Subject: Palletizing robot arms for the mail centres – requirement for tender

Dear design office,

We run the national postal service. In our mail centres, people still stack full trays and sacks on pallets by hand, and the lifting injures them. We want a floor-standing palletizing robot arm for this work, 150 a year under a framework tender.

It must carry 80 kg, gripper included. The load's centre may lie 250 mm from the tool mounting face and 150 mm off its axis. We need work from 1,400 to 2,550 mm from the swivel axis to the wrist centre, a greatest vertical stroke of 2,400 mm and at least 300° of swivel. It should swivel at 80°/s and lift at 1 m/s. Loads stay level at all heights. At our infeed conveyors, with the wrist centre up to 1.4 m high, some must be tipped by 30°. Placing should repeat within 1 mm.

The arm goes onto existing floor plates, each with four M24 anchors on a 430 mm square. Space is tight, so as it turns, nothing on the side away from the load may reach more than 600 mm from the swivel axis. Our hoists lift 1,000 kg. Grippers fit ISO 9409-1-80-6-M8 and need 6 bar air, 24 V and signals.

The control cabinet, with the motor drives, is a separate lot. It offers 400 V and 8 kW, and must unplug from the arm without mistakes. The halls are indoors, at 5 to 40 °C, with paper dust, and work two shifts.

The arm stands inside a fence and must satisfy ISO 10218-1. It must hold its load when the power fails. Since a later tender may bring another service firm, our own technicians must be able to replace worn parts with ordinary tools and openly sold spares.

Kind regards,
Head of Mail Centre Equipment

The designer's answer:

**What the loads ask**

The payload weighs 785 N. With its centre 250 mm from the tool face and 150 mm off axis, and the face 228 mm from the wrist centre, the lever is √(478² + 150²) = 501 mm, so it puts 393 N m on the wrist. At full reach, with its centre 150 mm further out, it tips the base with 785 × 2.7 = 2.1 kN m. With the arm's own weight I estimate 4.7 kN m at rest, and 10.2 at the lift drive's peak force.

**1. A pantograph on two slides**

- A column with a sliding boom would need 1,150 mm of boom travel. Drawn in, that length sticks out behind, where only 600 mm is free.
- A jointed arm with a geared shoulder fits, but the payload alone loads that gear with about 2 kN m, and both joints fight gravity in a level move.
- A pantograph keeps the heavy drives low. Front upright and rear upright are 1,120 mm between pins, and the short sides are 280. The rear upright runs 230 further down to its foot pin. Lift travel is therefore magnified 1,120/230 = 4.9 times, and reach travel about 5.9 times.

The slides travel 485 and 242 mm. They can't both be at their ends: the controller keeps foot pin and shoulder pin under 460 mm apart, and sensors and buffers back it up.

**2. A powered wrist, not levelling rods**

Rods would keep the tool level without a motor, but couldn't tip a load. I use roll, pitch and flange motors.

- Pitch: 393 N m plus about 20 for the wrist's own weight, against 440 rated.
- Roll: the same 393 plus the off-centre fork and wrist, against 490 rated.
- Flange: 785 × 0.15 = 118 N m when tipped, against 240 rated.

**3. Screws that hold the arm by themselves**

Gravity pulls the lift carriage up with an estimated 12 kN. The 14.3 N m motor gives 14.3 × 36/22 × 2π/0.01 × 0.9 = 13.2 kN through belt and 40 × 10 ball screw. The screw is held at the bottom, so this load keeps it in tension. The reach has a 7.7 N m motor and a 32 × 10 screw, which give 7.1 kN against an estimated 4.9.

If only the motors had brakes, a broken belt would drop the arm. Each screw therefore has its own brake: 32 N m against 12,000 × 0.01/2π = 19, and 16 against 8.

**4. One bearing for the swivel**

A separate slewing ring beside a geared drive would add a second bearing to align. The hollow 81:1 reducer has main bearings rated 12 kN m, so it carries the turret alone, and all lines rise through its middle. Its motor gives 10 × 48/22 × 81 × 0.85 = 1,500 N m.

Sensors act at 166° and a steel dog meets a stop at 168°. The dog is meant to bend and be renewed.

**5. Rail seats independent of the big weldment**

Welding distorts the turret frame, and rails need a true gauge. Each slide therefore stands on a small welded ladder. Its rail and screw-housing seats are milled in one setting after welding. The ladder then goes between the frame's walls over 3 mm shim stacks, and is bolted and dowelled.

**6. Links and arm**

- The lift's peak of 30 kN, with the 30/4.9 = 6 kN that it moves at the wrist, puts about 36 kN on the shoulder. The front upright's 120 × 5 square tube sees 36,000/2,300 = 16 MPa.
- The 45 mm pins in 42CrMo4 see about 18,000 × 28/8,950 = 56 MPa in bending. Taper roller bearings with shims take out play.
- Stiffness sizes the forearm. The payload bends it by about 0.2 mm, if its 172 × 5 tube is taken to run the whole 1,135 mm to the wrist centre.
- Elbow, fork and wrist body are A356 castings, because they ride on the arm and hold gears, bores and motors in one piece.

**7. Lines that twist or roll, and part where belts must pass**

The arm's lines pass an energy chain to the reach carriage and climb the front upright. Four of them go on through the hollow roll reducer. These lie untied for about 1,120 mm to take the roll. Only the flange motor's cable crosses the pitch axis, coiled like a clock spring. The base sockets differ in size and key. Lines part at plugs on the turret, so a new swivel belt passes over their ends.

**How 150 a year are made**

- Pedestal, frame, ladders and uprights: S235 plate and tube, laser cut or sawn, welded; bearing seats are cut afterwards.
- Turntable: sand-cast ductile iron. Elbow, fork and wrist: sand-cast aluminium with cores.
- Pins, caps, rings and flanges: turned; the pins and the caps' sleeves are then ground.
- Spur gears: C45, hobbed.
- Body covers: two halves in 3 mm thermoformed ABS, with 1° draft.
- Bought: motors, reducers, screws, rails, bearings, belts, brakes, buffers, sensors and plugs, of catalogue type; the ball screws' ends are machined to order.

**Assembly and service**

1. Bolt the reducer to the pedestal; add turntable, dog and stops.
2. Bolt on the frame; fit the swivel drive while it is open above.
3. Build both slides on the bench, then shim them between the walls.
4. Pin the uprights and links to the carriages.
5. Build elbow, forearm and wrist as one unit, hoist it on and pin it.
6. Fit electrics, chain and cables; set the axes' zeros with paired 5 mm holes; fit the covers.

Grease nipples serve pivots, nuts, rail blocks and gear rooms. Caps draw off with a slide hammer.

**Check against the brief**

The model that follows lacks the belt guards' closed sides and the pitch brake, which are called for below. Both hold up its release.

- Payload 80 kg: met at the wrist. At 30° of tip the load puts 785 × (0.478 × sin 30° + 0.15 × cos 30°) = 290 N m on the pitch, and the wrist about 10, against 440 rated; only near 73° is the margin down to about 6%. Not shown for the lift, whose rated 13.2 kN is barely a tenth above the estimated 12: its motor's heating over a work cycle has to be worked out.
- Reach 2,550: met up to a height of about 0.9 m. The wrist reaches about 2,570 between the switches when it is about 0.43 m high, about 85 mm less at 1.7 m, and only about 1,660 at 2.7 m, where the fold limit holds it back. A forearm tube 40 mm shorter would end at 2,540: sloping at 39° there, the 40 mm add 40 × cos 39° = 31 mm, so that the slide is still about 3 mm short of its switch at 2,550. They add under 1% to the lift's greatest load, which comes when the wrist is low and the forearm steep: about 1,200 N of payload, fork and wrist × 0.04, and 8 N of tube × 5, make 90 N.
- Inner limit 1,400: met, about 1,355 or less.
- Stroke 2,400: met, about 2,445 at 1.4 m from the axis, and less further out. The shorter forearm would give only about 2,390 there; the 40 mm add 40 × (sin 24° + sin 76°) = 55 mm.
- Swivel: met, 330° at 80°/s, to which it is limited to spare the dog.
- Lift 1 m/s: met, 0.24 × 4.9 = 1.2 m/s, falling to about 1.1 near the fold limit.
- Level, and 30° of tip at the conveyors: met. The pitch swings 122° from straight; level takes up to 90 + 25 = 115°, and the tip at 1.4 m up to 90 − 17 + 30 = 103°. At the very top only about 7° of tip is left one way.
- Repeatability 1 mm: to be tested.
- Anchors and tool face: met, with 26 mm holes on a 430 square and the ISO pattern. The buyer must still confirm that the floor plates take 10.2/(0.43 × √2) = 17 kN of pull at an anchor.
- Rear swing 600: met, about 510 at the covers' corners.
- Mass 1,000 kg: estimated at 700 to 800; to be weighed.
- 8 kW: to be tested. The motors' ratings add up to 10.75 kW, so the drives, which come with the cabinet, must be set to limit simultaneous peaks.
- Gripper supply and safe unplugging: met, with 6 bar air, 24 V 2 A and six signals at the fork, and base sockets M40, M32 and M25.
- Holding at power loss: met by eight spring brakes. Besides the screws' own, the motors' hold 8 × 50/36 × 100 = 1,111 N m at the pitch and 1,145 at the roll, where the load brings 393, and 402 at the flange against 118; their stopping distance is to be tested.
- Dust and temperature: to be tested, with the body's top slot open.
- Two shifts: open. I must ask the buyer for the work cycle, and work out the life of screws, belts, bearings and reducers from it.
- ISO 10218-1: missed. The inner belt guards have open sides, which must be closed, so that no hand reaches a belt through the slot. It has to be worked out how plates there pass the cables, let the motors move to tighten their belts and leave the reach motor its way out. A broken pitch belt also lets the load swing down. The rest of the standard is to be tested.
- Service: to be tested by exchanging each worn part. The ball screws' ends, the spur gears and the dog are made to drawing. I hand these drawings over with the arm, so that any machine shop can supply them.

Trade-offs I accept, apart from the pitch belt, which must change:

- There is no balancer, so the lift and reach drives carry the whole gravity load.
- Pitch has a brake on its motor only, so a broken pitch belt would let the load swing down. A ninth brake, on the reducer's input, must close when the belt breaks and, to stop the swinging load, hold about 8 N m, twice the 413/100 = 4.1 at rest; its room in the fork has to be worked out.
- At a constant 12 kN the lift screw lasts (53/12)³ = 86 million turns, or 860 km. The mean load is lower, but I treat the screw as a planned spare.
- The dog absorbs about 1.3 kJ, and the loaded arm would bring about as much at 90°/s. The drive therefore limits the swivel to 80°/s, which leaves 1.3 × (80/90)² = 1.0 kJ. That needs a test.
- The upper lift buffers take 576 J against an estimated 520, which must be confirmed with the weighed parts before release.

design.py (build123d, millimetres) builds the pieces and their assembly, and ends with product, the parts list, where each made piece names the folder of its shop programs. Its other words: bodies: what moves as one, the first standing still; joins: how the copies of a body hold; joints: a tree, each at 0 in the pose drawn; stops: copies that meet at the end of a range; loops: pins that close a linkage; couples: gears, screws, belts and cables; cables: drawn only; order: each copy with the way it comes from, and how far; show: about six seconds of the product at work; stands: false if it is held, hung or bolted down; mounted: what a wall, door or bench holds; carries: the load of its use; yearly: how many are made in a year; spec: the ratings, loads, sizes and flows of such a product; drives: what moves each axis; tools: tool points with their payload. Part 1 of 6:

FILE: design.py
"""Six-axis pantograph palletizer: 80 kg, 2550 reach, 2400 stroke."""

import functools
import math

from build123d import *


# ---------------------------------------------------------------- stock plate and fits
PLATE_1, PLATE_2, PLATE_3, PLATE_5, PLATE_6, PLATE_8, PLATE_10, PLATE_13 = 1.21, 1.9, 3.04, 4.76, 6.35, 7.94, 9.53, 12.7
PLATE_16, PLATE_19, PLATE_25, PLATE_38, PLATE_50 = 15.88, 19.05, 25.4, 38.1, 50.8
SLIP = 0.03  # off the diameter of a spigot in its H7 bore
WIDE_SLIP = 0.15  # where spigot or bore is milled, and the screws' friction holds the place; round a bought ring it goes on the bore
LEAD_IN = 0.5
MASTER_D, MASTER_DEPTH = 5, 6  # a pair of reamed holes lines up across each axis, to find its zero again
CAST_DRAFT = 1.5

# ---------------------------------------------------------------- skeleton
ELBOW_X, ELBOW_Z = 60, 1995
UPRIGHT = 1120  # between the pins of the long sides of the parallelogram
TAIL = 280  # its short sides
SHANK = 230  # from the link pin down to the foot pin
DROOP = 33  # the forearm below level
ROLL_OFFSET = 190  # the roll axis above the elbow pin
FOREARM = 1425  # along the roll axis to the wrist centre
FLANGE_DROP = 228  # from the wrist centre to the tool face
SHOULDER_Z = ELBOW_Z - UPRIGHT
TAIL_X, TAIL_Z = ELBOW_X - TAIL * math.cos(math.radians(DROOP)), ELBOW_Z + TAIL * math.sin(math.radians(DROOP))
LINK_Z = TAIL_Z - UPRIGHT
HEEL_Z = LINK_Z - SHANK
SWIVEL_RANGE, REACH_RANGE, LIFT_RANGE, PITCH_SWING = (-165, 165), (-32, 210), (-280, 205), 122
LIFT_AFTER = 40  # a reach at which the lift has its whole stroke

# ---------------------------------------------------------------- pedestal
FOOT, FOOT_CORNER, FOOT_PAD, FOOT_HOLE = 500, 21, 70, 320
ANCHOR_PITCH, ANCHOR_HOLE = 430, 26  # for M24 anchors
FOOT_TOP = PLATE_6 + PLATE_19
BOX_H, BOX_X, BOX_Y, BULGE_R, BULGE_BEND = 130, 218, 172, 203, 16
RIB_X, RIB_T, RIB_TIP = 86, 12, 222
DECK_Z = FOOT_TOP + BOX_H
DECK_TOP = DECK_Z + PLATE_16
DECK = [(232, -178), (232, 178), (180, 178), (122, 230), (-122, 230), (-180, 178), (-240, 178), (-240, -178), (-180, -178), (-122, -230), (122, -230), (180, -178)]
DECK_HOLE, PILOT_DEPTH = 220, 3
DECK_THREADS = [(187, 206), (187, 234)]  # radius and bearing of two spare M8 holes
PLUG_WINDOW, PLUG_PLATE = (220, 76), (352, 114)
PLUG_SCREWS = [(x, z) for x in (-140, 0, 140) for z in (-47, 47)]
PANEL_EARTH, AIR_INLET = (-97, -22), (95, 10)
SOCKETS = {  # no plug fits another's socket; each one's place on the plug plate, and the turn of its key
    "Motor": dict(thread=40, af=46, y=55, key=0), "Wrist": dict(thread=32, af=38, y=-5, key=120), "Signal": dict(thread=25, af=30, y=-55, key=240)}
SOCKET_FLAT, SOCKET_PLAY, SOCKET_BACK, PLUG_L = 1.2, 0.25, 26, 70  # a flat on the thread meets one in the hole, so that the socket can't turn
NECK_D, NECK_TOP, NECK_BORE, NECK_MOUTH, NECK_FLANGE = 332, 263, 304, 252, 26
NECK_PORT, NECK_PORT_Z, NECK_PORTS, NECK_MASTER_Z = 20, 210, (120, 180), 215  # to the reducer's grease nipple and its drain
STOP_POST, STOP_FOOT, STOP_H, STOP_FOOT_H = (54, 44), (36, 82), 76, 14
STOP_POST_SCREWS, STOP_FOOT_SCREWS = [(14, 0), (40, 0)], [(18, -40), (18, -68)]
STOP_DOWELS, STOP_DOWEL_HOLE = [(27, -12), (27, 12)], 10.2  # the deck's holes have play, so that a stop goes into each of its places by hand
STOP_PLACES = [(178, 30), (204, -32)]  # radius and bearing: the working stop, and the spare, parked outside the dog's circle
STOP_BEARINGS = (30, -32, 90, 150)  # where a stop can be bolted in the dog's path
DOG_ANGLE, DOG_Z = 210, (200, 353)  # its tail reaches down beside the stop
DOG_W, DOG_T, DOG_TAIL, DOG_ROOT_Z = 30, 32, 24, 308  # its root lies in a slot in the solid of the collar
DOG_FLOOR, DOG_SCREWS_Z, DOG_SUNK = 160, (319, 341), 10.5

# ---------------------------------------------------------------- swivel
# At full reach the reducer's bearings take 4.7 kN m at rest, 7.1 in a lift start while swivelling, and 10.2 at the lift's peak force; they are rated 12.
SWIVEL_GEAR = dict(ratio=81, flange=300, flange_t=30, pcd=275, count=12, sunk=10.8, body=250, depth=85, output=215, height=43, output_pcd=184, output_count=12, shaft=80, tube=56)
SWIVEL_GEAR_Z = NECK_TOP - PILOT_DEPTH
COLLAR_D, COLLAR_Z, DISH_Z, DISH_D, TABLE_BORE, TABLE_PILOT, TABLE_PCD, TABLE_COUNT = 352, 266, 332, 260, 100, 5, 316, 12
SWIVEL_SEAL = (SWIVEL_GEAR["flange"], 325, 12)
SWIVEL_SENSOR_R, SWIVEL_SENSOR_LEAD = 190, 7.5  # one each side of the dog: they see the stop at 166 degrees
PLATFORM_Z = 358

# ---------------------------------------------------------------- frame
FLOOR_Z = PLATFORM_Z + PLATE_19
PLATFORM = [(285, -255, 20), (285, 255, 20), (-362, 255, 20), (-426, 172, 20), (-426, -172, 20), (-362, -255, 20)]
PLATFORM_HOLE = 100
RAIL_Y, WALL_Y = 175, 215
WALL_OUT = WALL_Y + PLATE_10
WALL_LIP, NOSE_TOP = 840, 895  # the side walls' edge beside the reach carriage, and ahead of it
LIFTING_HOLE, LIFTING_SPOTS = 25, [(-225, 1210), (350, 862)]  # in both side walls, for shackles, with the covers off
# Each slide stands on a ladder of two beds and their cross members. It is welded, and then milled in one setting for both rails and the screw's housing.
BED_W, BED_T, BED_LIP, BED_PITCH = 67, 22, 3.4, 88  # the rail lies against the lip; the pitch is that of the screws through the wall
BED_SHIM = (30, 25, 3)  # between ladder and wall at each screw; the stack is made up to the gap that the welded frame leaves
LADDER_Y = WALL_Y - BED_SHIM[2]
BED_Y = LADDER_Y - BED_W / 2
REACH_SEAT_Z, LIFT_SEAT_X = 696, -388
BED_BACK_X = LIFT_SEAT_X - BED_T
RAIL_W, RAIL_H, RAIL_PITCH, RAIL_SUNK = 34, 29, 80, 12  # size 35 profile rail
BLOCK_L, BLOCK_W, BLOCK_H, BLOCK_GAP, BLOCK_HOLES, BLOCK_NIPPLE_Z = 112.4, 70, 55, 7.5, 50, 42
SADDLE_T = 18  # pads and lift plate, faced on the blocks' side
# Two polyurethane buffers take 200 J between them. The reach brings 160 J at full speed, and its two brakes close within the buffers' stroke.
# The lift brings 230 J. Going down, the load helps to stop it and leaves 170 J. Going up, the load adds 290 J,
# and two larger buffers take 576 J with no help from the brakes.
BUFFER_D, BUFFER_H, BUFFER_STUD, BUFFER_CRUSH = 50, 40, 25, 14
LIFT_BUFFER = dict(d=62, height=58, crush=25, joules=288, y=101)  # they ride on the nut bracket
BUFFER_BLOCK, BUFFER_BLOCK_NOTCH, BUFFER_SEAT_T = 60, 13, 28  # the notch passes the rear upright's cheek when it leans back
END_STOP, END_STOP_LEVEL, END_STOP_SCREWS = (50, 40), 38, [(0, 10), (0, 30)]  # flat bar; the buffer's axis above the face that is screwed on
REACH_BUFFER_Z, LIFT_BUFFER_Y = 805, 112
REACH_BLOCKS, REACH_PAD = (-66, 66), (-106, 106)  # along the rail, from the pin
LIFT_BLOCKS, LIFT_PAD = (5, 135), (-35, 175)
BED_RUN = math.ceil(BLOCK_L / 2) + BUFFER_CRUSH
REACH_BED = (ELBOW_X + REACH_RANGE[0] + REACH_BLOCKS[0] - BED_RUN, ELBOW_X + REACH_RANGE[1] + REACH_BLOCKS[1] + BED_RUN)
LIFT_BED = (HEEL_Z + LIFT_RANGE[0] + LIFT_BLOCKS[0] - BED_RUN, HEEL_Z + LIFT_RANGE[1] + LIFT_BLOCKS[1] + BED_RUN - BUFFER_CRUSH + LIFT_BUFFER["crush"])
NOSE_X, FRONT_WALL_X, MID_WALL_X, RIB_WALL_X = 386, 369.7, -88, 63  # mid wall and front rib carry the side walls in to the collar
FRONT_WALL_Y, FRONT_WALL_Z = (-200, 50), (497, 660)  # in service the reach motor goes in and out under it
REAR_WALL_TOP, REAR_WALL_CORNER, MID_WALL_TOP, RIB_WALL_TOP = 570, (190, 500), 540, 480
BEAM_Z, BEAM_LEG, BEAM_DIP = 624, (27, 550), (42, 16)  # thrust beam: its lower edge; width and end of its legs; half width and depth of the dip under the brake
BEAM_SEAT, BEAM_RELIEF, BEAM_SCREWS_Z, BEAM_DOWEL_Z = (125, 3), 6, (570, 650), 610  # half width and depth of what is milled for the housing
BED_TIE, BED_TIE_X = (380, 45), -50
GUSSET, GUSSET_X = 66, -378
RIB_ARCH_Y, RIB_ARCH_Z = (-45, 92), 430  # over the swivel belt
CROSS_BAR_Z, CROSS_BAR_END_Z, REAR_SCREW_Z, LEAN_BUFFER_Z = (1135, 1230), 1190, 1146, 1213
HOOD_HALF, HOOD_LEG, HOOD_SPAN, HOOD_TAB, HOOD_SCREW, HOOD_Y = 91, 120, (20, 52), (85, -6), 20, -17  # over the reach belt, at the slot's lip
HOOD_INSET = 8  # its screws, behind the housing's face
SWIVEL_GUARD = [(-66, -72, 30), (76, -72, 5), (76, -36, 3), (128, -36, 5), (128, 125, 8), (-66, 125, 30)]  # it leaves the reach motor its way out
SWIVEL_GUARD_YS, GUARD_SLOT, GUARD_POST = (-55, 100), 66, 60
LIFT_GUARD = [(-326, 48, 5), (-326, -60, 5), (-357, -75, 5), (-357, -138, 5), (-192, -138, 5), (-192, -88, 10), (-290, 48, 10)]
LIFT_GUARD_SCREWS = [(-300, 35), (-203, -100), (-345, -125)]
CABLE_WINDOW, WINDOW_X, REAR_WINDOW_X, WINDOW_Z = (68, 100), 22, -170, 540
MOTOR_GATE_X, MOTOR_GATE_Z = (-320, -90), 842  # in the near wall, for the lift motor and the foot pin
HEEL_PORT = 80  # in the far wall, for the foot pin's cap

# ---------------------------------------------------------------- servos, belts and ball screws
FRAME_130 = dict(frame=130, pilot=110, pcd=145, screw=8, flange=14, shaft=22, shaft_l=58, cap=96, cap_l=36)
FRAME_110 = dict(frame=110, pilot=95, pcd=130, screw=8, flange=13, shaft=19, shaft_l=45, cap=84, cap_l=36)
FRAME_80 = dict(frame=80, pilot=70, pcd=90, screw=5, flange=9, shaft=19, shaft_l=37, cap=0, cap_l=0)
SERVOS = {  # plug: how far behind the flange it sits on the +x side, and the way it points; rpm: the top speed
    "Swivel": dict(FRAME_130, body=208, plug=(175, (0, 0, 1)), kw=2.5, nm=10, rpm=3000, brake=12, grams=12500),
    "Reach": dict(FRAME_130, body=196, plug=(165, (0, 0, -1)), kw=2, nm=7.7, rpm=3000, brake=12, grams=11000),
    "Lift": dict(FRAME_130, body=256, plug=(220, (0, 1, 0)), kw=3, nm=14.3, rpm=3000, brake=20, grams=16000),
    "Roll": dict(FRAME_110, body=130, plug=(40, (0, -1, 0)), kw=1.5, nm=4.8, rpm=3500, brake=8, grams=6800),
    "Pitch": dict(FRAME_110, body=142, plug=(118, (1, 0, 0)), kw=1, nm=4, rpm=3000, brake=8, grams=6200),
    "Flange": dict(FRAME_80, body=143, plug=(66, (0, 1, 0)), kw=0.75, nm=2.4, rpm=5000, brake=3.2, grams=3400)}
KEYS = {14: (5, 2), 19: (6, 2.5), 20: (6, 2.5), 22: (6, 2.5), 25: (8, 3), 50: (8, 3), 80: (8, 3)}  # width and how far it stands out: DIN 6885, with small keys on the two hollow shafts
KEY_ROOM = 0.3  # over the key
HTD_8M = dict(pitch=8, width=20, face=24, hub=12, back=1.55, land=0.69, depth=3.2, root=2.8, tip=1.5, screw=6)
HTD_5M = dict(pitch=5, width=15, face=17, hub=8, back=1.15, land=0.57, depth=2, root=1.6, tip=0.9, screw=5)
PULLEY_RIM = 1.5
BELTS = {"Swivel": (HTD_8M, 22, 48, 90), "Reach": (HTD_8M, 22, 36, 80), "Lift": (HTD_8M, 22, 36, 93), "Pitch": (HTD_5M, 36, 50, 126)}  # teeth of motor pulley, driven pulley and belt
SWIVEL_MOTOR_ANGLE, REACH_MOTOR_ANGLE, LIFT_MOTOR_ANGLE = 22, 160, 49  # where each motor lies from its driven shaft
MOTOR_PLATE, MOTOR_SLOTS, SLOT_PLAY = (220, 130), (92, 24), 6  # every slot lies along its belt
POST_D, POST_H = 20, 68  # a belt passes between pulleys and platform, and no post stands in its loop
POST_TOP = FLOOR_Z + POST_H
TUBE_TOP = RIB_WALL_TOP + 8  # of the swivel reducer's cable tube
PULLEY_Z = 6.3  # hubs beyond the mounting face
REACH_SCREW_Z, LIFT_SCREW_X, LEAD = 740, -372, 10
# Nuts to DIN 69051-5; each stays on the full thread with its buffers crushed. A screw is held at its driven end only, and whirls at 1.8 times its top speed or more.
BALL_SCREWS = {  # hub: the brake's, between shoulder and bearings; ahead: how far the housing stands forward of its motor's plate
    "Reach": dict(d=32, nut=50, nut_l=80, flange=80, flange_t=12, flats=62, pcd=65, holes=(45, 90, 135), nipple=112.5, length=405, kn=47, thrust=(25, 62, 30), hub=11.5, ahead=6),
    "Lift": dict(d=40, nut=63, nut_l=93, flange=93, flange_t=14, flats=70, pcd=78, holes=(45, 75, 105, 135), nipple=90, length=740, kn=53, thrust=(25, 62, 60), hub=50, ahead=0)}
JOURNAL, DRIVE_END, NUT_PLAY = 25, 20, 0.5  # a nut finds its screw's axis in its bore before it is tightened
HOUSINGS = {  # pillow blocks for the angular contact bearings; foot and crest are measured from the axis
    "Reach": dict(foot=49, crest=53, ends=(-120, 106), height=42, bolts=[(y, -24) for y in (-92, -56, 56, 92)], dowels=[(-74, -24), (74, -24)], screw=110),
    "Lift": dict(foot=40, crest=36, ends=(-76, 76), height=74, bolts=[(y, z) for y in (-60, 60) for z in (-17, -57)], dowels=[(-60, -37), (60, -37)], screw=80)}
HOUSING_MOUTH, HOUSING_SUNK, END_STOP_SUNK = 50, 16, 10.5
BRAKES = {  # on the screws themselves, which the load turns with 8 and 20 N m at most; the reach's takes the nut's nose into its bore
    "Reach": dict(d=124, height=22, bore=56, disc=(1.5, 5.5), pcd=110, angles=(45, 135, 225, 315), sunk=6.5, screw=25, key=(14, 5, 10), nm=16, watts=24, grams=(1350, 200)),
    "Lift": dict(d=120, height=40, bore=44, disc=(6, 16), pcd=104, angles=(60, 120, 240, 300), sunk=0, screw=50, key=(JOURNAL, 7, 32), nm=32, watts=36, grams=(2300, 600))}
CLAMP_D, CLAMP_T, CLAMP_PCD, CLAMP_BORE = 88, 6, 76, 50
CLAMP_GAP = 0.2  # under its flange, so that it clamps the bearing
YOKE_Y, YOKE_NOTCH_Z, YOKE_WING_Z = (118, 134), 51, 92  # its arms rise between links and blocks, and its wings lie on the pads
BRACKET_Z, BRACKET_HALF, BRACKET_BACK = 87, 137, 35.5  # lift nut bracket
BRACKET_SCREWS_Y, BRACKET_DOWELS_Y = (-126, -60, 60, 126), (-78, 78)
DOWEL_SLOT = (11, 10)  # in the lift plate, for the bracket's second dowel; it lies along the line of the two
LUG_SCREWS_Z, LUG_DOWEL_Z, LUG_SUNK, PLATE_NOTCH = (-20, 5, 75, 118), 40, 10.5, (68, 62)  # the notch passes the brake
LIFT_PLATE_X = LIFT_SEAT_X + BLOCK_H
LIFT_MASTER_Z = 70  # above the foot pin

# ---------------------------------------------------------------- uprights and pivots
TUBE, TUBE_WALL, TUBE_CORNER = 120, 5, 8
CHEEK_W, CHEEK_BEVEL, CHEEK_LAND = 116, 30, 4
FRONT_CHEEK, FRONT_TUBE_GAP = 265, 173  # from the pin to the cheek's end and to the tube's
CHEEK_HOLES = [(x, y) for x in (78, 171) for y in (-29, -4)]  # M6, for a dress pack
REAR_HEAD, REAR_TUBE_Z, REAR_FOOT_TOP = 217, (1325, 1955), 1430
CABLE_PORT, CABLE_PORT_X, CABLE_PORT_Z, UPRIGHT_CLAMP_Z = 40, -10, 1290, 1200  # in the far side of the front upright
SPACER_D, SPACER_WALL = 88.9, 6
PIN_D, PIN_HALF, PIN_SLIP, PIN_LEAD = 45, 102, 0.01, 4
TAPER = dict(bore=PIN_D, outer=85, width=20.75, cone=19, cup=16)  # 30209
CUP_SEAT, DOWEL_SEAT = TAPER["outer"] - 0.05, 9.98  # press fits
TAPER_SHOULDER = 76
CONE_Y = 85  # the back of the inner rings
PIVOT_SHIM = (PIN_D, 55, 1)  # DIN 988, stacked in steps of 0.1 to set the preload
PIVOT_SEAL = (PIN_D, 82, 0.3)  # a metal ring, clamped on the inner ring's back; it clears the cage, and its rim runs on the outer ring's face
SPACER_STEP = (53, 4)  # the spacer ring's nose meets the inner ring inside its cage, and its collar ends 3 short of the outer ring's back
BOSS_FELT = (66, 100, 4)  # drawn free
NIPPLE_Z = 30  # each spacer tube is the grease room of its two bearings
LUG_Y = 88
LUG_OUT = LUG_Y + PLATE_25
SLEEVE_D, CAP_T, CAP_SMALL, CAP_LARGE, CAP_SUNK = 56, 6, 74, 90, 8.5
CAP_SLIP, CAP_DRAW = 0.02, 10  # the ground sleeve slides into its eye by hand, and a slide hammer screws into the centre hole
CAP_SHIM = (SLEEVE_D, 72, 0.5)  # DIN 988, stacked until the flange nips the eye as the cap seats on the pin
LINK_W, LUG_R, BOSS_D, BOSS_HALF, BOSS_FLAT = 100, 52, 114, 57, 51
TIE, TIE_AT, TIE_SCREWS = (50, 30), 135, [(-13, 0), (13, 0)]  # the bar between the two links, and its distance from the link pin
FOLD_ANGLE, FOLD_PLATE, FOLD_BUFFERS = 49, (-65, 30), [(0, -33), (0, 33)]  # between link and rear upright when the tie meets the buffers
LEAN_PLATE_H = 128  # it carries the rear tube's back down between the cheeks, for the lean buffer

# ---------------------------------------------------------------- elbow and forearm: x along the roll axis from the elbow pin, z up from that axis
BARREL_D, BARREL_X, BARREL_WALL = 232, (-40, 236), 12
CREST, CREST_R, CREST_X = 112, 64, 90  # the lobe on top
SWELL, SWELL_R = (80, 46), 64  # beside it on the far side, and as long
LOBE_ANGLE, LOBE_R, LOBE_X, BLEND = 21, 73, 22, 20  # the motor's lobe
TAIL_PLATE = [(-358, -255, 64), (52, -255, 190), (222, -52), (-32, -52), (-40, -74), (-47, -74), (-125, -125, 300), (-358, -125, 64)]
ROLL_GEARS = dict(module=2, pinion=44, wheel=90, face=20, x=-27)  # the pinion passes through the motor's pilot
ROLL_CENTRES = ROLL_GEARS["module"] * (ROLL_GEARS["pinion"] + ROLL_GEARS["wheel"]) / 2
ROLL_MOTOR = (ROLL_CENTRES * math.cos(math.radians(LOBE_ANGLE)), ROLL_CENTRES * math.sin(math.radians(LOBE_ANGLE)))
ROLL_GEAR = dict(ratio=70, body=166, flange=15, length=95, output=138, shaft=50, tube=34)
ROLL_RING = dict(bore=90, outer=210, width=25, track=147.5, roller=10, inner_pcd=112, outer_pcd=187, inner_count=12, outer_count=12, screw=8, sunk=8.6, inner_hole=9)
ROLL_RING_X, WEB_T, WEB_BORE = 200, 25, 168
ROLL_BORE, WHEEL_FLOAT = ROLL_RING["outer"] + WIDE_SLIP, 0.5
ROLL_SEAT_X = ROLL_RING_X - ROLL_GEAR["flange"]
ROLL_SEAL = (190, ROLL_RING["outer"], 10)
GEAR_MOUTH, GEAR_LIP, GEAR_COVER_INSET = (94, 50), 14, 6
GEAR_COVER_SCREWS = [(100, a) for a in (125, 170, 215, 260, 305)] + [(140, -9), (138, 53), (104, 85)]  # radius and bearing
INPUT_BEARING = (50, 65, 7)  # 6810
ARM_D, ARM_WALL, ARM_X, ARM_SPIGOT = 172, 5, (290, 962), 8
COLLAR_ARM_D, COLLAR_ARM_X, FLARE_R = 226, (238, 252), 24
ROLL_MASTER_X = (212, 244)  # under barrel and collar
END_RING_L, END_RING_BORE, END_RING_PCD, END_RING_COUNT = 25, 100, 136, 8

# ---------------------------------------------------------------- fork and wrist: y as in the product, the origin at the wrist centre
SLEEVE_OD, SLEEVE_ID, SLEEVE_WEB = 194, 164, 18
SCARF, SCARF_TIP = 32.5, -388  # the slanted opening: its angle, and where it meets the near side
FORK_Y, FORK_HEEL, FORK_HEEL_R, FORK_TIP_R = (88, 172), -280, 97.5, 102
BELT_FLOOR_Y, FORK_RIM = 110, 12
MOTOR_WINDOW, WINDOW_END = 124, -141
PITCH_GEAR = dict(ratio=100, flange=190, flange_t=13, pcd=174, count=16, body=150, back=118, output=140, face=62, output_pcd=112, output_count=8, shaft=50, bore=40, tube=34)
PITCH_PLATE, PITCH_SLOTS = (176, 128), [(x, y) for x in (-73, 73) for y in (-48, 48)]
PITCH_PULLEY_Y = 120
CABLE_HOLE, CABLE_HOLE_X = 26, -320
WRIST_LANES = {"Flange": 8.5, "Air": 0, "Tool": -8.5}  # the three lines that go on into the belt's room
WEB_SEAL = (110, 4)  # the flange of the plug that grips the forearm's lines in the sleeve's web
# Only the flange motor's cable crosses the pitch axis. It lies like a clock spring on a floor above the belt, and winds from 1.5 to 2.2 turns.
COIL_TURNS, COIL_PITCH, COIL_LEAD = 2, 9, (13, 26)  # as drawn; the centre of the bend that leads it out of the tube
COIL_FLOOR, COIL_HOLE = (-130, 85), 44  # rear edge and radius
COIL_POST, COIL_POSTS = 40, [(x, z) for x in (-120, -70) for z in (-76, 76)]
BUSH_Y, BUSH_OFFSET = (110, 130), -11  # it holds that cable in the pitch reducer's tube
CLIP_AT, CLIP_OFFSET, COUPLING = (-203, 78), 16, (18.7, 84)  # the cable parts here, to let a new pitch belt on
PITCH_MASTER_Y = (99, 57)  # under the fork and behind the disc: they line up when the wrist is straight
DISC_D, DISC_Y, DISC_POCKET, DISC_FLOOR = 148, 33, 128, 50
LID_D, LID_FLAT, LID_SCREWS = DISC_D, -62, (-10, 92, 144, 206, 305)
LID_THREAD = (0, -24)  # M4, spare
RIM_SLOT_W, RIM_SLOT_DEPTH, RIM_SLOT_ANGLE = 76, 6, 44  # in the disc's rim, under the lid
OUTLETS = {"Air": (14, (-262, 0), 180), "Tool": (12, (-262, 30), 200)}  # thread, place on the belt cover and turn of the gripper's air union and socket
OUTLET_PORT = (12, -8)
CUP_D, CUP_Z, NOSE_W, NOSE_Y, NOSE_Z = 146, (-175, -105), 90, -124, -160
FLANGE_GEARS = dict(module=1.5, pinion=40, wheel=62, face=16, z=-126)
FLANGE_MOTOR_Y = -FLANGE_GEARS["module"] * (FLANGE_GEARS["pinion"] + FLANGE_GEARS["wheel"]) / 2
FLANGE_GEAR = dict(ratio=81, flange=136, flange_t=18, pcd=124, count=12, body=110, depth=29, output=112, shaft=14)
WHEEL_ROOF, HUB_ROOF, HUB_ROOM, PINION_ROOM, PINION_FLOOR, NECK_BACK_Z = -122, -113, 46, 67, -148, -78
CUP_PORT_Z, CUP_MASTER_Z = -136, -165  # the gear room's nipple and drain; the hole that lines up with the tool flange's
TOOL_T, TOOL_PCD, TOOL_RECESS, TOOL_RECESS_DEPTH, TOOL_DOWEL = 16, 80, 50, 6, 8  # ISO 9409-1-80-6-M8
TOOL_FIXING = (84, (60, 120, 240, 300))

# ---------------------------------------------------------------- covers
COVER_WALL, COVER_EDGE = 3, 18
COVER_DRAFT, ROUTED_R = 1, 3.5
SEAM_Y, SIDE_Y, RIM_Y, SLOT_Y = 98, 322, 246, 169
COVER_REAR, COVER_FRONT, COVER_BOTTOM, COVER_TOP, WAIST_Z = -444, 425, 354.8, 1276, 570
COVER_RIM = [(COVER_REAR, COVER_BOTTOM, 0), (305, COVER_BOTTOM, 0), (COVER_FRONT, 475, 230), (COVER_FRONT, 1050, 200), (-25, COVER_TOP, 120), (COVER_REAR, COVER_TOP, 105)]
FACETS, PANEL_RADII = [0, 201, 198, 190, 130], [0, 0, 100, 80, 40]  # widths of the slopes round the side panel, and its corners
CHIN = 9  # the lower panel leans in
HEEL_CORNER = ((-350, 290), (COVER_REAR, 172))  # the rear bottom corner is cut off
SLOT_FRONT_Z, SLOT_REAR_ANGLE, NECK_NOTCH = 793, 158, 196  # the slot ends on the front wall and on the rear corner
TRIM_SAW, SAW_OFFSET, SAW_REACH = 125, 39, 50  # the saw's rim forms the ends of slot and notch
GROOVES_Z, GROOVE_H, GROOVE_DEPTH, GROOVE_END_Y = (581, 657, 733), 38, 6, 152
GROOVE_R, GROOVE_FADE = 10, (20, 150)  # radius of its edges; angle and radius of its run-out
VENT_X, VENT_Z, VENT_H, MESH, MESH_WIRE = (-12, 222), (398, 436, 474), 26, (29, 19), 2.4
SEAM_SCREW_Z, SEAM_SCREW_Y = 772, 13
SEAM_POSTS = {-1: (52, 17.5), 1: (48.5, 14)}  # front and rear standoffs of each cover
BELLY_SCREWS_X, BELLY_SCREW_Y, CROWN_SCREW_X = (-240, 200), 245, -232
CROWN_CUP, CROWN_HOLE, CROWN_DEPTH, CROWN_FLOOR = 27, 22, 8, 1.5  # the crown's screw is sunk in a cup

# ---------------------------------------------------------------- electrics on the side walls
FAN, FAN_T, FAN_HOLES, FAN_AT, FAN_WIRE = 120, 38, 105, (140, 452), 1.6
JUNCTION, JUNCTION_WALL, JUNCTION_AT, JUNCTION_EARS, JUNCTION_POSTS = (180, 120, 42), 3, (175, 535), (97, 40), (83, 53)
BOARD, BOARD_CORNER, BOARD_T, BOARD_HOLE_IN, BOARD_Z = (150, 90), 2, 2, 5, 9
SENSORS, SENSOR_PITCH, TERMINAL_Y = ("Reach out", "Fold", "Reach back", "Lean", "Lift up", "Lift down", "Swivel left", "Swivel right", "Lift screw", "Reach screw"), 12.5, 38
BOARD_TERMINALS = {**{name: ((k - (len(SENSORS) - 1) / 2) * SENSOR_PITCH, TERMINAL_Y) for k, name in enumerate(SENSORS)},
                   **{name: (x, -TERMINAL_Y) for name, x in (("Cabinet", -8), ("Reach brake", 30), ("Lift brake", 42), ("Fan", 56))}}
TERMINAL_MOUTH, TERMINAL_LEVEL, LEAD_D, SIGNAL_D = 4, 4, 4, 10
ARM_LINES = {"Air": (-22, 8), "Flange": (-11, 8), "Pitch": (0, 8), "Tool": (11, 8), "Roll": (22, 9)}  # lane in the clamps, and diameter
ARM_LEADS = {"elbow": (-11, 5), "Fold": (0, 4), "upright": (11, 5)}  # the two earth leads and a sensor's, in a second row
ROLL_LANES = {"Air": (-10, 4), "Flange": (-3, -4), "Pitch": (3, 4), "Tool": (10, -4)}  # in the roll reducer's tube and along the forearm
CLAMP_L, CLAMP_LEVEL, LEAD_LEVEL, CLAMP_BOLTS = 84, 31, 20, [(-35, 0), (35, 0)]
WALL_CLAMP_AT, ELBOW_CLAMP_Z = (-62, 885), -72
# An energy chain carries the arm's lines from the far wall to the reach carriage. Its lower run lies on a tray above the yoke's wing, and its bend points to the rear.
CHAIN = dict(width=73, height=35, room=(57, 25), radius=75, pitch=46, foot=(28, 4), holes=(12, 20), lug=2.5)
CHAIN_Y, CHAIN_FIXED_X, CHAIN_MOVING_X, CHAIN_BEND_X = 168, -68, ELBOW_X - 110, -182
TRAY_X, TRAY_POST, TRAY_POSTS = (-230, 28), 14, [(x, y) for x in (-16, 16) for y in (-22, 22)]  # from the shoulder pin
TRAY_Z = REACH_SCREW_Z + YOKE_WING_Z + TRAY_POST
CHAIN_Z = TRAY_Z + PLATE_5 + CHAIN["height"] / 2 + CHAIN["radius"]
CHAIN_BRACKET, CHAIN_BRACKET_X, CHAIN_BRACKET_SCREWS = (40, 80, 20), -64, (-10, 10)  # flat bar, under the upper run
# Every line from the swivel's tube ends in a plug or lug on the turret, so that a new swivel belt passes over them; the arm's lines part on the harness bracket.
HARNESS_AT, HARNESS_SHELF, HARNESS_LEG, HARNESS_SCREWS = (-75, 762), (130, 64), 36, [(-45, 22), (45, 22)]
HARNESS_SPOTS = {"Signal": (-43, 38), "Wrist": (1, 38), "Air": (43, 38)}
WALL_EARTHS = {"frame": (-105, 520, 180), "elbow": (-122, 842, 180), "upright": (-122, 820, 180)}  # x, z and the lug's turn
UPRIGHT_EARTH, EARTH_D, LUG_LEVEL = (32, 1310), 5, 4  # on the front tube's far side
SENSOR_L, SENSOR_NUT = 40, 3
REACH_OVERRUN, LIFT_OVERRUN = 6, 13  # from switch to buffer; between the switches the wrist reaches 2570 and rises 2445
SENSOR_SPOTS = {  # in the far wall, and how far the face stands in from it
    "Reach back": (ELBOW_X + REACH_RANGE[0] - PLATE_50 / 2 + REACH_OVERRUN, REACH_BUFFER_Z, SENSOR_NUT),
    "Reach out": (ELBOW_X + REACH_RANGE[1] + PLATE_50 / 2 - REACH_OVERRUN, REACH_BUFFER_Z, SENSOR_NUT),
    "Lift down": (LIFT_PLATE_X + SADDLE_T / 2, HEEL_Z + LIFT_RANGE[0] + LIFT_PAD[0] + LIFT_OVERRUN, SENSOR_NUT),
    "Lift up": (LIFT_PLATE_X + SADDLE_T / 2, HEEL_Z + LIFT_RANGE[1] + LIFT_PAD[1] - LIFT_OVERRUN, SENSOR_NUT),
    "Lean": (-332, 1228, 20)}
FOLD_SENSOR_SUNK = 2  # in the tie, between the two buffers

# ---------------------------------------------------------------- drawing aids
UP = (Align.CENTER, Align.CENTER, Align.MIN)
DOWN = (Align.CENTER, Align.CENTER, Align.MAX)
CUT = Mode.SUBTRACT
PITCH = {3: 0.5, 4: 0.7, 5: 0.8, 6: 1, 8: 1.25, 10: 1.5, 12: 1.75}  # ISO coarse threads
TAP_DRILL = {3: 2.5, 4: 3.3, 5: 4.2, 6: 5, 8: 6.8, 10: 8.5, 12: 10.2}
CLEAR = {3: 3.4, 4: 4.5, 5: 5.5, 6: 6.6, 8: 9, 10: 11, 12: 13.5}
SLOT_W = {6: 7, 10: 12}  # ISO 273, coarse
SINK = {5: 9.5, 6: 11, 8: 14, 10: 17.5, 12: 19}  # counterbores for ISO 4762 heads


def polar(radius, angle, centre=(0, 0)):
    return centre[0] + radius * math.cos(math.radians(angle)), centre[1] + radius * math.sin(math.radians(angle))


def circle_of(diameter, count, start=0, centre=(0, 0)):
    return [polar(diameter / 2, start + 360 * k / count, centre) for k in range(count)]


def grid(xs, ys):
    return [(x, y) for x in xs for y in ys]


def both(size, middle=0):
    return middle - size, middle + size


def mirrored(half):
    """A whole outline, counter-clockwise, from its right half."""
    return half + [(-c[0], *c[1:]) for c in half[::-1]]


def inset(corners, by):
    """An outline of (x, y, radius) corners, counter-clockwise, with its sides moved in by one distance or by one each."""
    by = by if isinstance(by, (list, tuple)) else [by] * len(corners)
    lines = []
    for p, q, step in zip(corners, corners[1:] + corners[:1], by):
        length = math.dist(p[:2], q[:2])
        a, b = (p[1] - q[1]) / length, (q[0] - p[0]) / length
        lines.append((a, b, a * p[0] + b * p[1] + step))
    moved = []
    for k, corner in enumerate(corners):
        (a, b, c), (d, e, f) = lines[k - 1], lines[k]
        radius = corner[2] - math.copysign(0.5, a * e - b * d) * (by[k - 1] + by[k]) if corner[2:] and corner[2] else 0
        moved.append(((c * e - b * f) / (a * e - b * d), (a * f - c * d) / (a * e - b * d), radius))
    return moved


def outline(corners):
    """A face through corners (x, y), or (x, y, radius) where they are rounded."""
    edges, ends = [], []
    for before, here, after in zip(corners[-1:] + corners[:-1], corners, corners[1:] + corners[:1]):
        p, radius = Vector(*here[:2]), here[2] if here[2:] else 0
        a, b = (Vector(*before[:2]) - p).normalized(), (Vector(*after[:2]) - p).normalized()
        half = math.radians(a.get_angle(b)) / 2
        run = radius / math.tan(half)
        ends.append((p + a * run, p + (a + b).normalized() * (radius / math.sin(half) - radius), p + b * run) if radius else (p, None, p))
    for (start, middle, end), following in zip(ends, ends[1:] + ends[:1]):
        if middle is not None:
            edges.append(Edge.make_three_point_arc(start, middle, end))
        if (following[0] - end).length > 1e-6:
            edges.append(Edge.make_line(end, following[0]))
    face = Face(Wire(edges))
    return face if face.normal_at().Z > 0 else -face


def hull(*circles):
    """The face that a band makes round circles (x, y, radius), counter-clockwise."""
    runs = []
    for (x0, y0, r0), (x1, y1, r1) in zip(circles, circles[1:] + circles[:1]):
        way = math.degrees(math.atan2(y1 - y0, x1 - x0) - math.acos((r0 - r1) / math.hypot(x1 - x0, y1 - y0)))
        runs.append((way, polar(r0, way, (x0, y0)), polar(r1, way, (x1, y1))))
    edges = []
    for (x, y, r), before, after in zip(circles, runs[-1:] + runs[:-1], runs):
        edges.append(Edge.make_three_point_arc(before[2], polar(r, before[0] + (after[0] - before[0]) % 360 / 2, (x, y)), after[1]))
        edges.append(Edge.make_line(after[1], after[2]))
    return Face(Wire(edges))


def prism(face, start, end, plane=Plane.XY):
    return Solid.extrude(plane.offset(start) * face, plane.z_dir * (end - start))


def block(xs, ys, zs):
    return Solid.make_box(abs(xs[1] - xs[0]), abs(ys[1] - ys[0]), abs(zs[1] - zs[0]), Plane((min(xs), min(ys), min(zs))))


def rod(diameter, start, end, plane=Plane.XY, at=(0, 0)):
    return Solid.make_cylinder(diameter / 2, abs(end - start), Plane(plane.from_local_coords((*at, min(start, end))), plane.x_dir, plane.z_dir))


def revolved(profile, plane=Plane.XY):
    """A body of revolution about the plane's normal, from corners (radius, height)."""
    return plane * Solid.revolve(Plane.XZ * outline(profile), 360, Axis.Z)


def pattern(shape, spots, plane):
    return [plane * Pos(*spot) * shape for spot in spots]


def holes(diameter, depth, spots, plane=Plane.XY):
    """Plain holes that go into the plane, against its normal."""
    return pattern(rod(diameter, -depth, 0), spots, plane)


def blind(diameter, depth, spots, plane=Plane.XY, point=140):
    """Holes that end in the drill's point."""
    r = diameter / 2
    return pattern(revolved([(0, 0), (r, 0), (r, -depth), (0, -depth - r / math.tan(math.radians(point / 2)))]), spots, plane)


def tapped(size, depth, spots, plane=Plane.XY):
    """Blind tapped holes: the thread, three pitches of core hole and the drill's point."""
    core, deep = TAP_DRILL[size] / 2, depth + 3 * PITCH[size]
    return pattern(revolved([(0, 0), (size / 2, 0), (size / 2, -depth), (core, -depth), (core, -deep), (0, -deep - core * math.tan(math.radians(20)))]), spots, plane)


def counterbored(size, sunk, depth, spots, plane=Plane.XY):
    return pattern(revolved([(0, 0), (SINK[size] / 2, 0), (SINK[size] / 2, -sunk), (CLEAR[size] / 2, -sunk), (CLEAR[size] / 2, -depth), (0, -depth)]), spots, plane)


def top(height):
    return Plane.XY.offset(height)


def under(height):
    """A face that looks down; its x is the piece's x, its y the piece's -y."""
    return Plane((0, 0, height), (1, 0, 0), (0, 0, -1))


def facing_x(x, way=1):
    """A face that looks along x or -x; its second axis is the piece's z."""
    return Plane((x, 0, 0), (0, way, 0), (way, 0, 0))


def facing_y(y, way=1):
    """A face that looks along y or -y; its first axis is the piece's x."""
    return Plane((0, y, 0), (1, 0, 0), (0, way, 0))


def radial(radius, bearing, z):
    """A face that touches a round body about z, and looks outward."""
    return Plane((*polar(radius, bearing), z), (0, 0, 1), (*polar(1, bearing), 0))


def master_hole(face):
    return blind(MASTER_D, MASTER_DEPTH, [(0, 0)], face, 118)


# ---------------------------------------------------------------- bought parts
@functools.cache
def make_cap_screw(size, length):
    head, key = {3: (5.5, 2.5), 4: (7, 3), 5: (8.5, 4), 6: (10, 5), 8: (13, 6), 10: (16, 8), 12: (18, 10)}[size]
    with BuildPart() as screw:  # ISO 4762
        add(revolved([(0, -length), (size / 2 - 0.4, -length), (size / 2, 0.4 - length), (size / 2, 0), (head / 2, 0), (head / 2, 0.9 * size), (head / 2 - 0.1 * size, size), (0, size)]))
        with BuildSketch(top(size)):
            RegularPolygon(key / 2, 6, major_radius=False)
        extrude(amount=-0.55 * size, mode=CUT)
    return screw.part


@functools.cache
def make_button_screw(size, length):
    head, key = {4: (7.6, 2.5), 5: (9.5, 3)}[size]
    with BuildPart() as screw:  # ISO 7380
        add(revolved([(0, -length), (size / 2, -length), (size / 2, 0), (head / 2, 0), (head / 2, 0.08 * size), (0.36 * head, 0.4 * size, size / 2), (0.2 * head, 0.55 * size), (0, 0.55 * size)]))
        with BuildSketch(top(0.55 * size)):
            RegularPolygon(key / 2, 6, major_radius=False)
        extrude(amount=-0.4 * size, mode=CUT)
    return screw.part


@functools.cache
def make_set_screw(size, length):
    with BuildPart() as screw:  # ISO 4026
        add(revolved([(0, -length), (0.4 * size, -length), (size / 2, 0.1 * size - length), (size / 2, 0), (0, 0)]))
        with BuildSketch():
            RegularPolygon(size / 4, 6, major_radius=False)
        extrude(amount=-length / 2, mode=CUT)
    return screw.part


def make_ring(bore, outer, width):
    with BuildPart() as ring:
        Cylinder(outer / 2, width, align=UP)
        Cylinder(bore / 2, width, align=UP, mode=CUT)
    return ring.part


def make_hex_nut(thread, flats, height):
    with BuildPart() as nut:
        with BuildSketch():
            RegularPolygon(flats / 2, 6, major_radius=False)
            Circle(thread / 2, mode=CUT)
        extrude(amount=height)
    return nut.part


def make_standoff(size, length):
    with BuildPart() as post:  # hexagon, a stud below and a tapped hole above
        with BuildSketch():
            RegularPolygon(0.8 * size, 6, major_radius=False)
        extrude(amount=length)
        Cylinder(size / 2, 2 * size - 1, align=DOWN)
        add(holes(size, 2.5 * size, [(0, 0)], top(length)), mode=CUT)
    return post.part


def make_lip_seal(bore, outer, width):
    """Drawn free: the case is 0.4 over its bore, the lip 1 under its shaft."""
    r, big = bore / 2 - 0.5, outer / 2 + 0.2
    with BuildPart() as seal:
        add(revolved([(r + 2, 0), (big, 0), (big, width), (big - 2, width), (big - 2, 2), (r + 4, 2), (r + 3, width - 2), (r + 1, width - 2), (r, width - 4), (r + 2, 2)]))
    return seal.part


def make_pivot_seal():
    """It lies on the inner ring's back, z = 0."""
    r, big, sheet, rim = PIVOT_SEAL[0] / 2, PIVOT_SEAL[1] / 2, PIVOT_SEAL[2], TAPER["cup"] - TAPER["width"]
    with BuildPart() as seal:
        add(revolved([(r, 0), (big - sheet, 0, 0.7), (big - sheet, rim), (big, rim), (big, sheet, 0.7 + sheet), (r, sheet)]))
    return seal.part


def make_ball_bearing(sizes, outer, rows=1):
    """One ring; the balls are drawn as a ridge on the inner one."""
    r, big, width = sizes[0] / 2, sizes[1] / 2, sizes[2]
    split, ball = (r + big) / 2, min((big - r) / 4, width / rows / 3)
    track = [p for k in range(rows) for z in [width * (k + 0.5) / rows] for p in ((split, z - ball), (split + ball, z), (split, z + ball))]
    with BuildPart() as ring:
        if outer:
            add(revolved([(big, 0), (big, width), (split + 0.05, width), *[(x + 0.05, z) for x, z in track[::-1]], (split + 0.05, 0)]))
        else:
            add(revolved([(r, 0), (split - ball, 0), (split - ball, 0.5), (split, 0.5), *track, (split, width - 0.5), (split - ball, width - 0.5), (split - ball, width), (r, width)]))
    return ring.part


def make_roller_ring(s, outer):
    """One ring of a bolted crossed roller bearing; the rollers are drawn as a ridge on the inner one."""
    p, h, c = s["track"] / 2, s["roller"] * 0.7, s["width"] / 2
    with BuildPart() as ring:
        if outer:
            add(revolved([(p + 0.1, 0), (s["outer"] / 2, 0), (s["outer"] / 2, 2 * c), (p + 0.1, 2 * c), (p + 0.1, c + h), (p + 0.1 + h, c), (p + 0.1, c - h)]))
            add(counterbored(s["screw"], s["sunk"], 2 * c, circle_of(s["outer_pcd"], s["outer_count"]), top(2 * c)), mode=CUT)
        else:
            add(revolved([(s["bore"] / 2, 0), (p, 0), (p, c - h), (p + h, c), (p, c + h), (p, 2 * c), (s["bore"] / 2, 2 * c)]))
            add(holes(s["inner_hole"], 2 * c, circle_of(s["inner_pcd"], s["inner_count"]), top(2 * c)), mode=CUT)
    return ring.part


def make_taper_cup():
    with BuildPart() as cup:
        add(revolved([(34.6, 0), (TAPER["outer"] / 2 - 1, 0), (TAPER["outer"] / 2, 1), (TAPER["outer"] / 2, TAPER["cup"]), (38.85, TAPER["cup"])]))
    return cup.part


def make_taper_cone():
    front = TAPER["width"] - TAPER["cone"]
    with BuildPart() as cone:  # with its rollers as one band
        add(revolved([(PIN_D / 2, front), (28, front), (28, 3), (35.35, 3), (38.8, TAPER["cup"]), (32, 18), (32, TAPER["width"]), (PIN_D / 2, TAPER["width"])]))
    return cone.part


def key_on(shaft, start, end):
    width, proud = KEYS[shaft]
    return block((shaft / 2 - 2, shaft / 2 + proud), both(width / 2), (start, end))


def keyway(shaft, start, end, size=None):
    """size: the shaft whose key it takes, if not its own."""
    width, proud = KEYS[size or shaft]
    return block((0, shaft / 2 + proud + KEY_ROOM), both(width / 2 + 0.01), (start, end))


def servo_bolts(m):
    return circle_of(m["pcd"], 4, 45)


def servo_plug(m):
    """The mouth of the motor's plug, and the way it points."""
    back, way = m["plug"]
    return Vector(m["frame"] / 2 + 11, 0, -back) + Vector(way) * 24, Vector(way)


def make_servo_case(m):
    """Flange face on z = 0, the shaft along +z; stator, brake and encoder lie behind it."""
    half, length, (mouth, way) = m["frame"] / 2, m["body"] + m["cap_l"], servo_plug(m)
    corner = 0.2 * half
    with BuildPart() as case:
        with BuildSketch():
            RectangleRounded(2 * half, 2 * half, corner)
        extrude(amount=-m["body"])
        with BuildSketch(top(-m["flange"])):  # the corners are relieved for the screws' key
            with Locations([(x + math.copysign(20 - m["screw"], x), y + math.copysign(20 - m["screw"], y)) for x, y in servo_bolts(m)]):
                RectangleRounded(40, 40, m["screw"])
        extrude(amount=-length, mode=CUT)
        for seam in (0.2, 0.62, 0.86):  # between end shield, stator and brake
            with BuildSketch(top(-seam * m["body"])):
                Rectangle(3 * half, 3 * half)
                Rectangle(2 * half - 1.2, 2 * half - 1.2, mode=CUT)
            extrude(amount=1, mode=CUT)
        Cylinder(m["pilot"] / 2, PILOT_DEPTH, align=UP)
        if m["cap"]:
            add(revolved([(0, -m["body"]), (m["cap"] / 2, -m["body"]), (m["cap"] / 2 - 1, -length, 5), (0, -length)]))
        add(block((half - 1, half + 5), both(13), both(13, -m["plug"][0])))
        add(rod(18, -33, 0, Plane(mouth, z_dir=way)))
        add(rod(17, half, half + 11, Plane.YZ, (0, -m["plug"][0])))
        add(holes(CLEAR[m["screw"]], m["flange"], servo_bolts(m)), mode=CUT)
        add(revolved([(0, PILOT_DEPTH), (m["shaft"] / 2 + 0.05, PILOT_DEPTH), (m["shaft"] / 2 + 0.05, -20), (0.5 * half + 0.5, -20), (0.5 * half + 0.5, -0.6 * length), (10.05, -0.6 * length), (10.05, -0.7 * length),
                      (0.6 * half, -0.7 * length), (0.6 * half, -0.76 * length), (10.05, -0.76 * length), (10.05, 24 - length), (22, 24 - length), (22, 12 - length), (0, 12 - length)]), mode=CUT)
    return case.part


def make_servo_rotor(m):
    """Shaft with its key, magnets, brake disc and encoder disc."""
    half, length, r = m["frame"] / 2, m["body"] + m["cap_l"], m["shaft"] / 2
    with BuildPart() as rotor:
        add(revolved([(0, m["shaft_l"]), (r - LEAD_IN, m["shaft_l"]), (r, m["shaft_l"] - LEAD_IN), (r, -20.1), (0.5 * half, -20.1), (0.5 * half, 0.1 - 0.6 * length), (10, 0.1 - 0.6 * length), (10, -0.71 * length),
                      (0.55 * half, -0.71 * length), (0.55 * half, -0.75 * length), (10, -0.75 * length), (10, 18 - length), (19, 18 - length), (19, 15 - length), (0, 15 - length)]))
        add(key_on(m["shaft"], 8, m["shaft_l"] - 2))
    return rotor.part


def pitch_radius(form, teeth):
    return form["pitch"] * teeth / (2 * math.pi)


def belt_run(name):
    """The distance between the shafts at which the belt is tight, and the slope of its runs."""
    form, small, large, teeth = BELTS[name]
    r1, r2, centres = pitch_radius(form, small), pitch_radius(form, large), 200
    for _ in range(20):
        slope = math.asin((r1 - r2) / centres)
        centres = (form["pitch"] * teeth - r1 * (math.pi + 2 * slope) - r2 * (math.pi - 2 * slope)) / (2 * math.cos(slope))
    return centres, slope

def make_belt(name):
    """Round the motor's pulley at the origin and the driven one along +x."""
    (form, small, large, teeth), (centres, a) = BELTS[name], belt_run(name)
    r1, r2, run = pitch_radius(form, small), pitch_radius(form, large), centres * math.cos(a)

    def spot(s, h):
        if s < run:
            return (r1 + h) * math.sin(a) + s * math.cos(a), (r1 + h) * math.cos(a) - s * math.sin(a)
        if (s := s - run) < r2 * (math.pi - 2 * a):
            return polar(r2 + h, math.degrees(math.pi / 2 - a - s / r2), (centres, 0))
        if (s := s - r2 * (math.pi - 2 * a)) < run:
            return centres + (r2 + h) * math.sin(a) - s * math.cos(a), -(r2 + h) * math.cos(a) - s * math.sin(a)
        return polar(r1 + h, math.degrees(a - math.pi / 2 - (s - run) / r1))

    tooth = [(-form["root"], 0), (-form["tip"], form["depth"]), (form["tip"], form["depth"]), (form["root"], 0)]
    with BuildPart() as belt:
        with BuildSketch():
            add(hull((0, 0, r1 + form["back"]), (centres, 0, r2 + form["back"])))
            add(outline([spot((k + 0.5) * form["pitch"] + u, -form["land"] - depth) for k in range(teeth) for u, depth in tooth]), mode=CUT)
        extrude(amount=form["width"] / 2, both=True)
    return belt.part


def make_pulley(form, teeth, bore, flanged):
    """The hub's end on z = 0; keyway and set screw along +x. Only the motor's pulley has flanges, so that the belt slides onto the other."""
    r, hub, rim = pitch_radius(form, teeth) - form["land"] - 0.03, bore / 2 + 14, PULLEY_RIM * flanged
    with BuildPart() as pulley:
        Cylinder(hub, form["hub"], align=UP)
        if flanged:
            add([rod(2 * r + 7, z, z + rim) for z in (form["hub"], form["hub"] + rim + form["face"])])
        with BuildSketch(top(form["hub"] + rim)):
            Circle(r)
            with PolarLocations(r, teeth):
                Polygon((0.2, form["root"] + 0.15), (-form["depth"] - 0.2, form["tip"]), (-form["depth"] - 0.2, -form["tip"]), (0.2, -form["root"] - 0.15), align=None, mode=CUT)
        extrude(amount=form["face"] + 2 * (PULLEY_RIM - rim))
        add([rod(bore, 0, 50), keyway(bore, 0, 50), rod(form["screw"], 0, max(hub, r) + 1, Plane.YZ, (0, set_level(form)))], mode=CUT)
    return pulley.part


def belt_level(form):
    """From a pulley's hub to the middle of its belt."""
    return form["hub"] + PULLEY_RIM + form["face"] / 2


def set_level(form):
    """A pulley's set screw lies in its hub, or between two teeth where the hub is too short."""
    return form["hub"] / 2 if form["hub"] > form["screw"] else belt_level(form)


def rail_holes(length):
    count = int((length - 30) // RAIL_PITCH) + 1
    return [(k - (count - 1) / 2) * RAIL_PITCH for k in range(count)]


def rail_section(play):
    w, waist = RAIL_W / 2 + play, RAIL_W / 2 - 4.5 + play
    return outline(mirrored([(w, -play), (w, 13), (waist, 17), (waist, 20), (w, 23), (w, RAIL_H - 1.5 + play), (w - 1.5, RAIL_H + play)]))


def make_rail(bed):
    length = bed[1] - bed[0]
    with BuildPart() as rail:
        add(prism(rail_section(0), -length / 2, length / 2, Plane.YZ))
        add(counterbored(8, RAIL_SUNK, RAIL_H, grid(rail_holes(length), [0]), top(RAIL_H)), mode=CUT)
    return rail.part


def block_holes(along=0, across=0):
    return grid(both(BLOCK_HOLES / 2, along), both(BLOCK_HOLES / 2, across))


def make_rail_block():
    with BuildPart() as runner:
        add(block(both(40), both(BLOCK_W / 2), (BLOCK_GAP, BLOCK_H)))
        add(block(both(BLOCK_L / 2), both(BLOCK_W / 2 - 1), (BLOCK_GAP, BLOCK_H - 2.5)))  # end caps
        add(prism(rail_section(0.1), -BLOCK_L, BLOCK_L, Plane.YZ), mode=CUT)
        add(holes(8, 13, block_holes(), top(BLOCK_H)) + holes(6, 7, [(0, BLOCK_NIPPLE_Z)], facing_x(BLOCK_L / 2)), mode=CUT)
    return runner.part


def parallel_key(shaft, start, size, height, length):
    """DIN 6885 A, as it lies in its shaft."""
    width, proud = KEYS[size]
    return prism(hull((0, start + width / 2, width / 2), (0, start + length - width / 2, width / 2)), shaft / 2 + proud - height, shaft / 2 + proud, Plane.YZ)


def make_key():
    """It goes in after the lock nut."""
    return parallel_key(DRIVE_END, PULLEY_Z + 1, DRIVE_END, 6, 28)


def make_brake_key(axis):
    s, key = BALL_SCREWS[axis], BRAKES[axis]["key"]
    return parallel_key(JOURNAL, -CLAMP_T - s["thrust"][2] - (s["hub"] + key[2]) / 2, *key)


def make_ball_screw(axis):
    """The housing's outer face is z = 0: the pulley lies above it, the thread below."""
    s = BALL_SCREWS[axis]
    end, shoulder, tail, r = PULLEY_Z + 39 - s["ahead"], -CLAMP_T - s["thrust"][2] - s["hub"], -s["length"], s["d"] / 2
    with BuildPart() as screw:
        add(revolved([(0, end), (DRIVE_END / 2, end), (DRIVE_END / 2, PULLEY_Z), (JOURNAL / 2, PULLEY_Z), (JOURNAL / 2, shoulder), (r, shoulder), (r, tail + 3), (r - 3, tail), (0, tail)]))
        add([make_key(), make_brake_key(axis)], mode=CUT)
    return screw.part


def nut_holes(s):
    return [polar(s["pcd"] / 2, angle + half) for half in (0, 180) for angle in s["holes"]]


def nut_port(s):
    return radial(s["flange"] / 2, s["nipple"], -s["flange_t"] / 2)


def make_ball_nut(s):
    """The flange seats on z = 0, the body lies above."""
    with BuildPart() as nut:
        with BuildSketch():
            Circle(s["flange"] / 2)
            Rectangle(s["flats"], s["flange"], mode=Mode.INTERSECT)
        extrude(amount=-s["flange_t"])
        Cylinder(s["nut"] / 2 - SLIP / 2, s["nut_l"] - s["flange_t"], align=UP)
        add([rod(s["d"] + 0.1, -s["nut_l"], s["nut_l"]), *holes(CLEAR[8], s["flange_t"], nut_holes(s)), *holes(6, 7, [(0, 0)], nut_port(s))], mode=CUT)
    return nut.part


def brake_screws(axis):
    return [polar(BRAKES[axis]["pcd"] / 2, angle) for angle in BRAKES[axis]["angles"]]


def make_brake_case(axis):
    """It stands on z = 0, and holds springs, coil and pulse sensor; its two leads leave at +y."""
    b = BRAKES[axis]
    r, bore, height, (low, high) = b["d"] / 2, b["bore"] / 2, b["height"], b["disc"]
    with BuildPart() as case:
        add(revolved([(22, 0), (r, 0), (r, height - 1), (r - 1, height), (bore, height), (bore, high), (45, high), (45, low), (22, low)]))
        add(block(both(8), (r - 2, r + 2), both(5, height / 2)))
        add(holes(CLEAR[6], height, brake_screws(axis), top(height)), mode=CUT)
        if b["sunk"]:
            add(holes(SINK[6], b["sunk"], brake_screws(axis), top(height)), mode=CUT)
    return case.part


def make_brake_rotor(axis):
    """Disc and hub; the lock nut clamps the hub between the screw's shoulder and its bearings."""
    s, b, r = BALL_SCREWS[axis], BRAKES[axis], JOURNAL / 2
    start, (low, high) = CLAMP_T + s["thrust"][2] - HOUSINGS[axis]["height"], b["disc"]
    end = start + s["hub"]
    with BuildPart() as rotor:
        add(revolved([(r, start), (17, start), (17, 0), (21.9, 0), (21.9, low + 0.1), (44.5, low + 0.1), (44.5, high - 0.1), (21.9, high - 0.1), (21.9, end), (r, end)]))
        add(keyway(JOURNAL, start, end, b["key"][0]), mode=CUT)
    return rotor.part


def make_lock_nut():
    with BuildPart() as nut:  # KM5
        add(revolved([(JOURNAL / 2, 0), (16, 0), (19, 2), (19, 10), (JOURNAL / 2, 10)]))
        with PolarLocations(19, 4):
            Box(4, 5, 30, mode=CUT)
    return nut.part


def make_buffer():
    with BuildPart() as buffer:
        add(revolved([(0, -BUFFER_STUD), (5, -BUFFER_STUD), (5, 0), (BUFFER_D / 2, 0), (BUFFER_D / 2, BUFFER_H, 3), (0, BUFFER_H)]))
    return buffer.part


def make_lift_buffer():
    r, height = LIFT_BUFFER["d"] / 2, LIFT_BUFFER["height"]
    with BuildPart() as buffer:  # a hollow barrel
        add(revolved([(0, -BUFFER_STUD), (6, -BUFFER_STUD), (6, 0), (r - 5, 0), (r, height / 2, 100), (r - 5, height), (r - 17, height), (r - 11, height / 2, 60), (r - 17, 10), (0, 10)]))
    return buffer.part


def make_bed_shim():
    """Its slot opens towards -y."""
    length, width, thickness = BED_SHIM
    return flat(rectangle(length, width, 2), thickness, prism(hull((0, -width, CLEAR[10] / 2), (0, 0, CLEAR[10] / 2)), 0, thickness))


def make_blanking_plug():
    r, wall = NECK_PORT / 2, (NECK_D - NECK_BORE) / 2
    with BuildPart() as plug:
        add(revolved([(0, 0), (r - 1.5, 0), (r - 1.5, -wall), (r - 0.5, -wall), (r + 0.2, 2 - wall), (r + 0.2, 0), (r + 2, 0), (r + 2, 1.5), (0, 1.5)]))
    return plug.part


def make_crown_cup():
    r, floor = CROWN_HOLE / 2 - 0.2, CROWN_FLOOR - CROWN_DEPTH
    with BuildPart() as cup:  # its rim lies on z = 0
        add(revolved([(CLEAR[5] / 2, -CROWN_DEPTH), (r, -CROWN_DEPTH), (r, 0), (CROWN_CUP / 2, 0), (CROWN_CUP / 2, 0.8), (r - 0.8, 0.8), (r - 0.8, floor), (CLEAR[5] / 2, floor)]))
    return cup.part


def make_grease_nipple():
    with BuildPart() as nipple:  # DIN 71412 A, M6
        add(revolved([(0, -5.5), (3, -5.5), (3, 3), (2.45, 4.4), (2.45, 5.8), (3.25, 6.8), (3.25, 7.9), (1.6, 10.5), (0, 10.5)]))
        with BuildSketch():
            RegularPolygon(3.5, 6, major_radius=False)
        extrude(amount=3)
    return nipple.part


def make_dowel():
    with BuildPart() as dowel:  # ISO 2338, 10 x 30
        Cylinder(5, 30, align=UP)
        chamfer(dowel.edges().filter_by(GeomType.CIRCLE), 1)
    return dowel.part


def make_cable_clamp():
    with BuildPart() as clamp:
        with BuildSketch():
            RectangleRounded(CLAMP_L, 16, 3)
        extrude(amount=CLAMP_LEVEL + 10)
        add([rod(diameter, -10, 10, Plane.XZ, (lane, level)) for row, level in ((ARM_LINES, CLAMP_LEVEL), (ARM_LEADS, LEAD_LEVEL)) for lane, diameter in row.values()], mode=CUT)
        add(holes(CLEAR[5], 50, CLAMP_BOLTS, top(50)), mode=CUT)
    return clamp.part
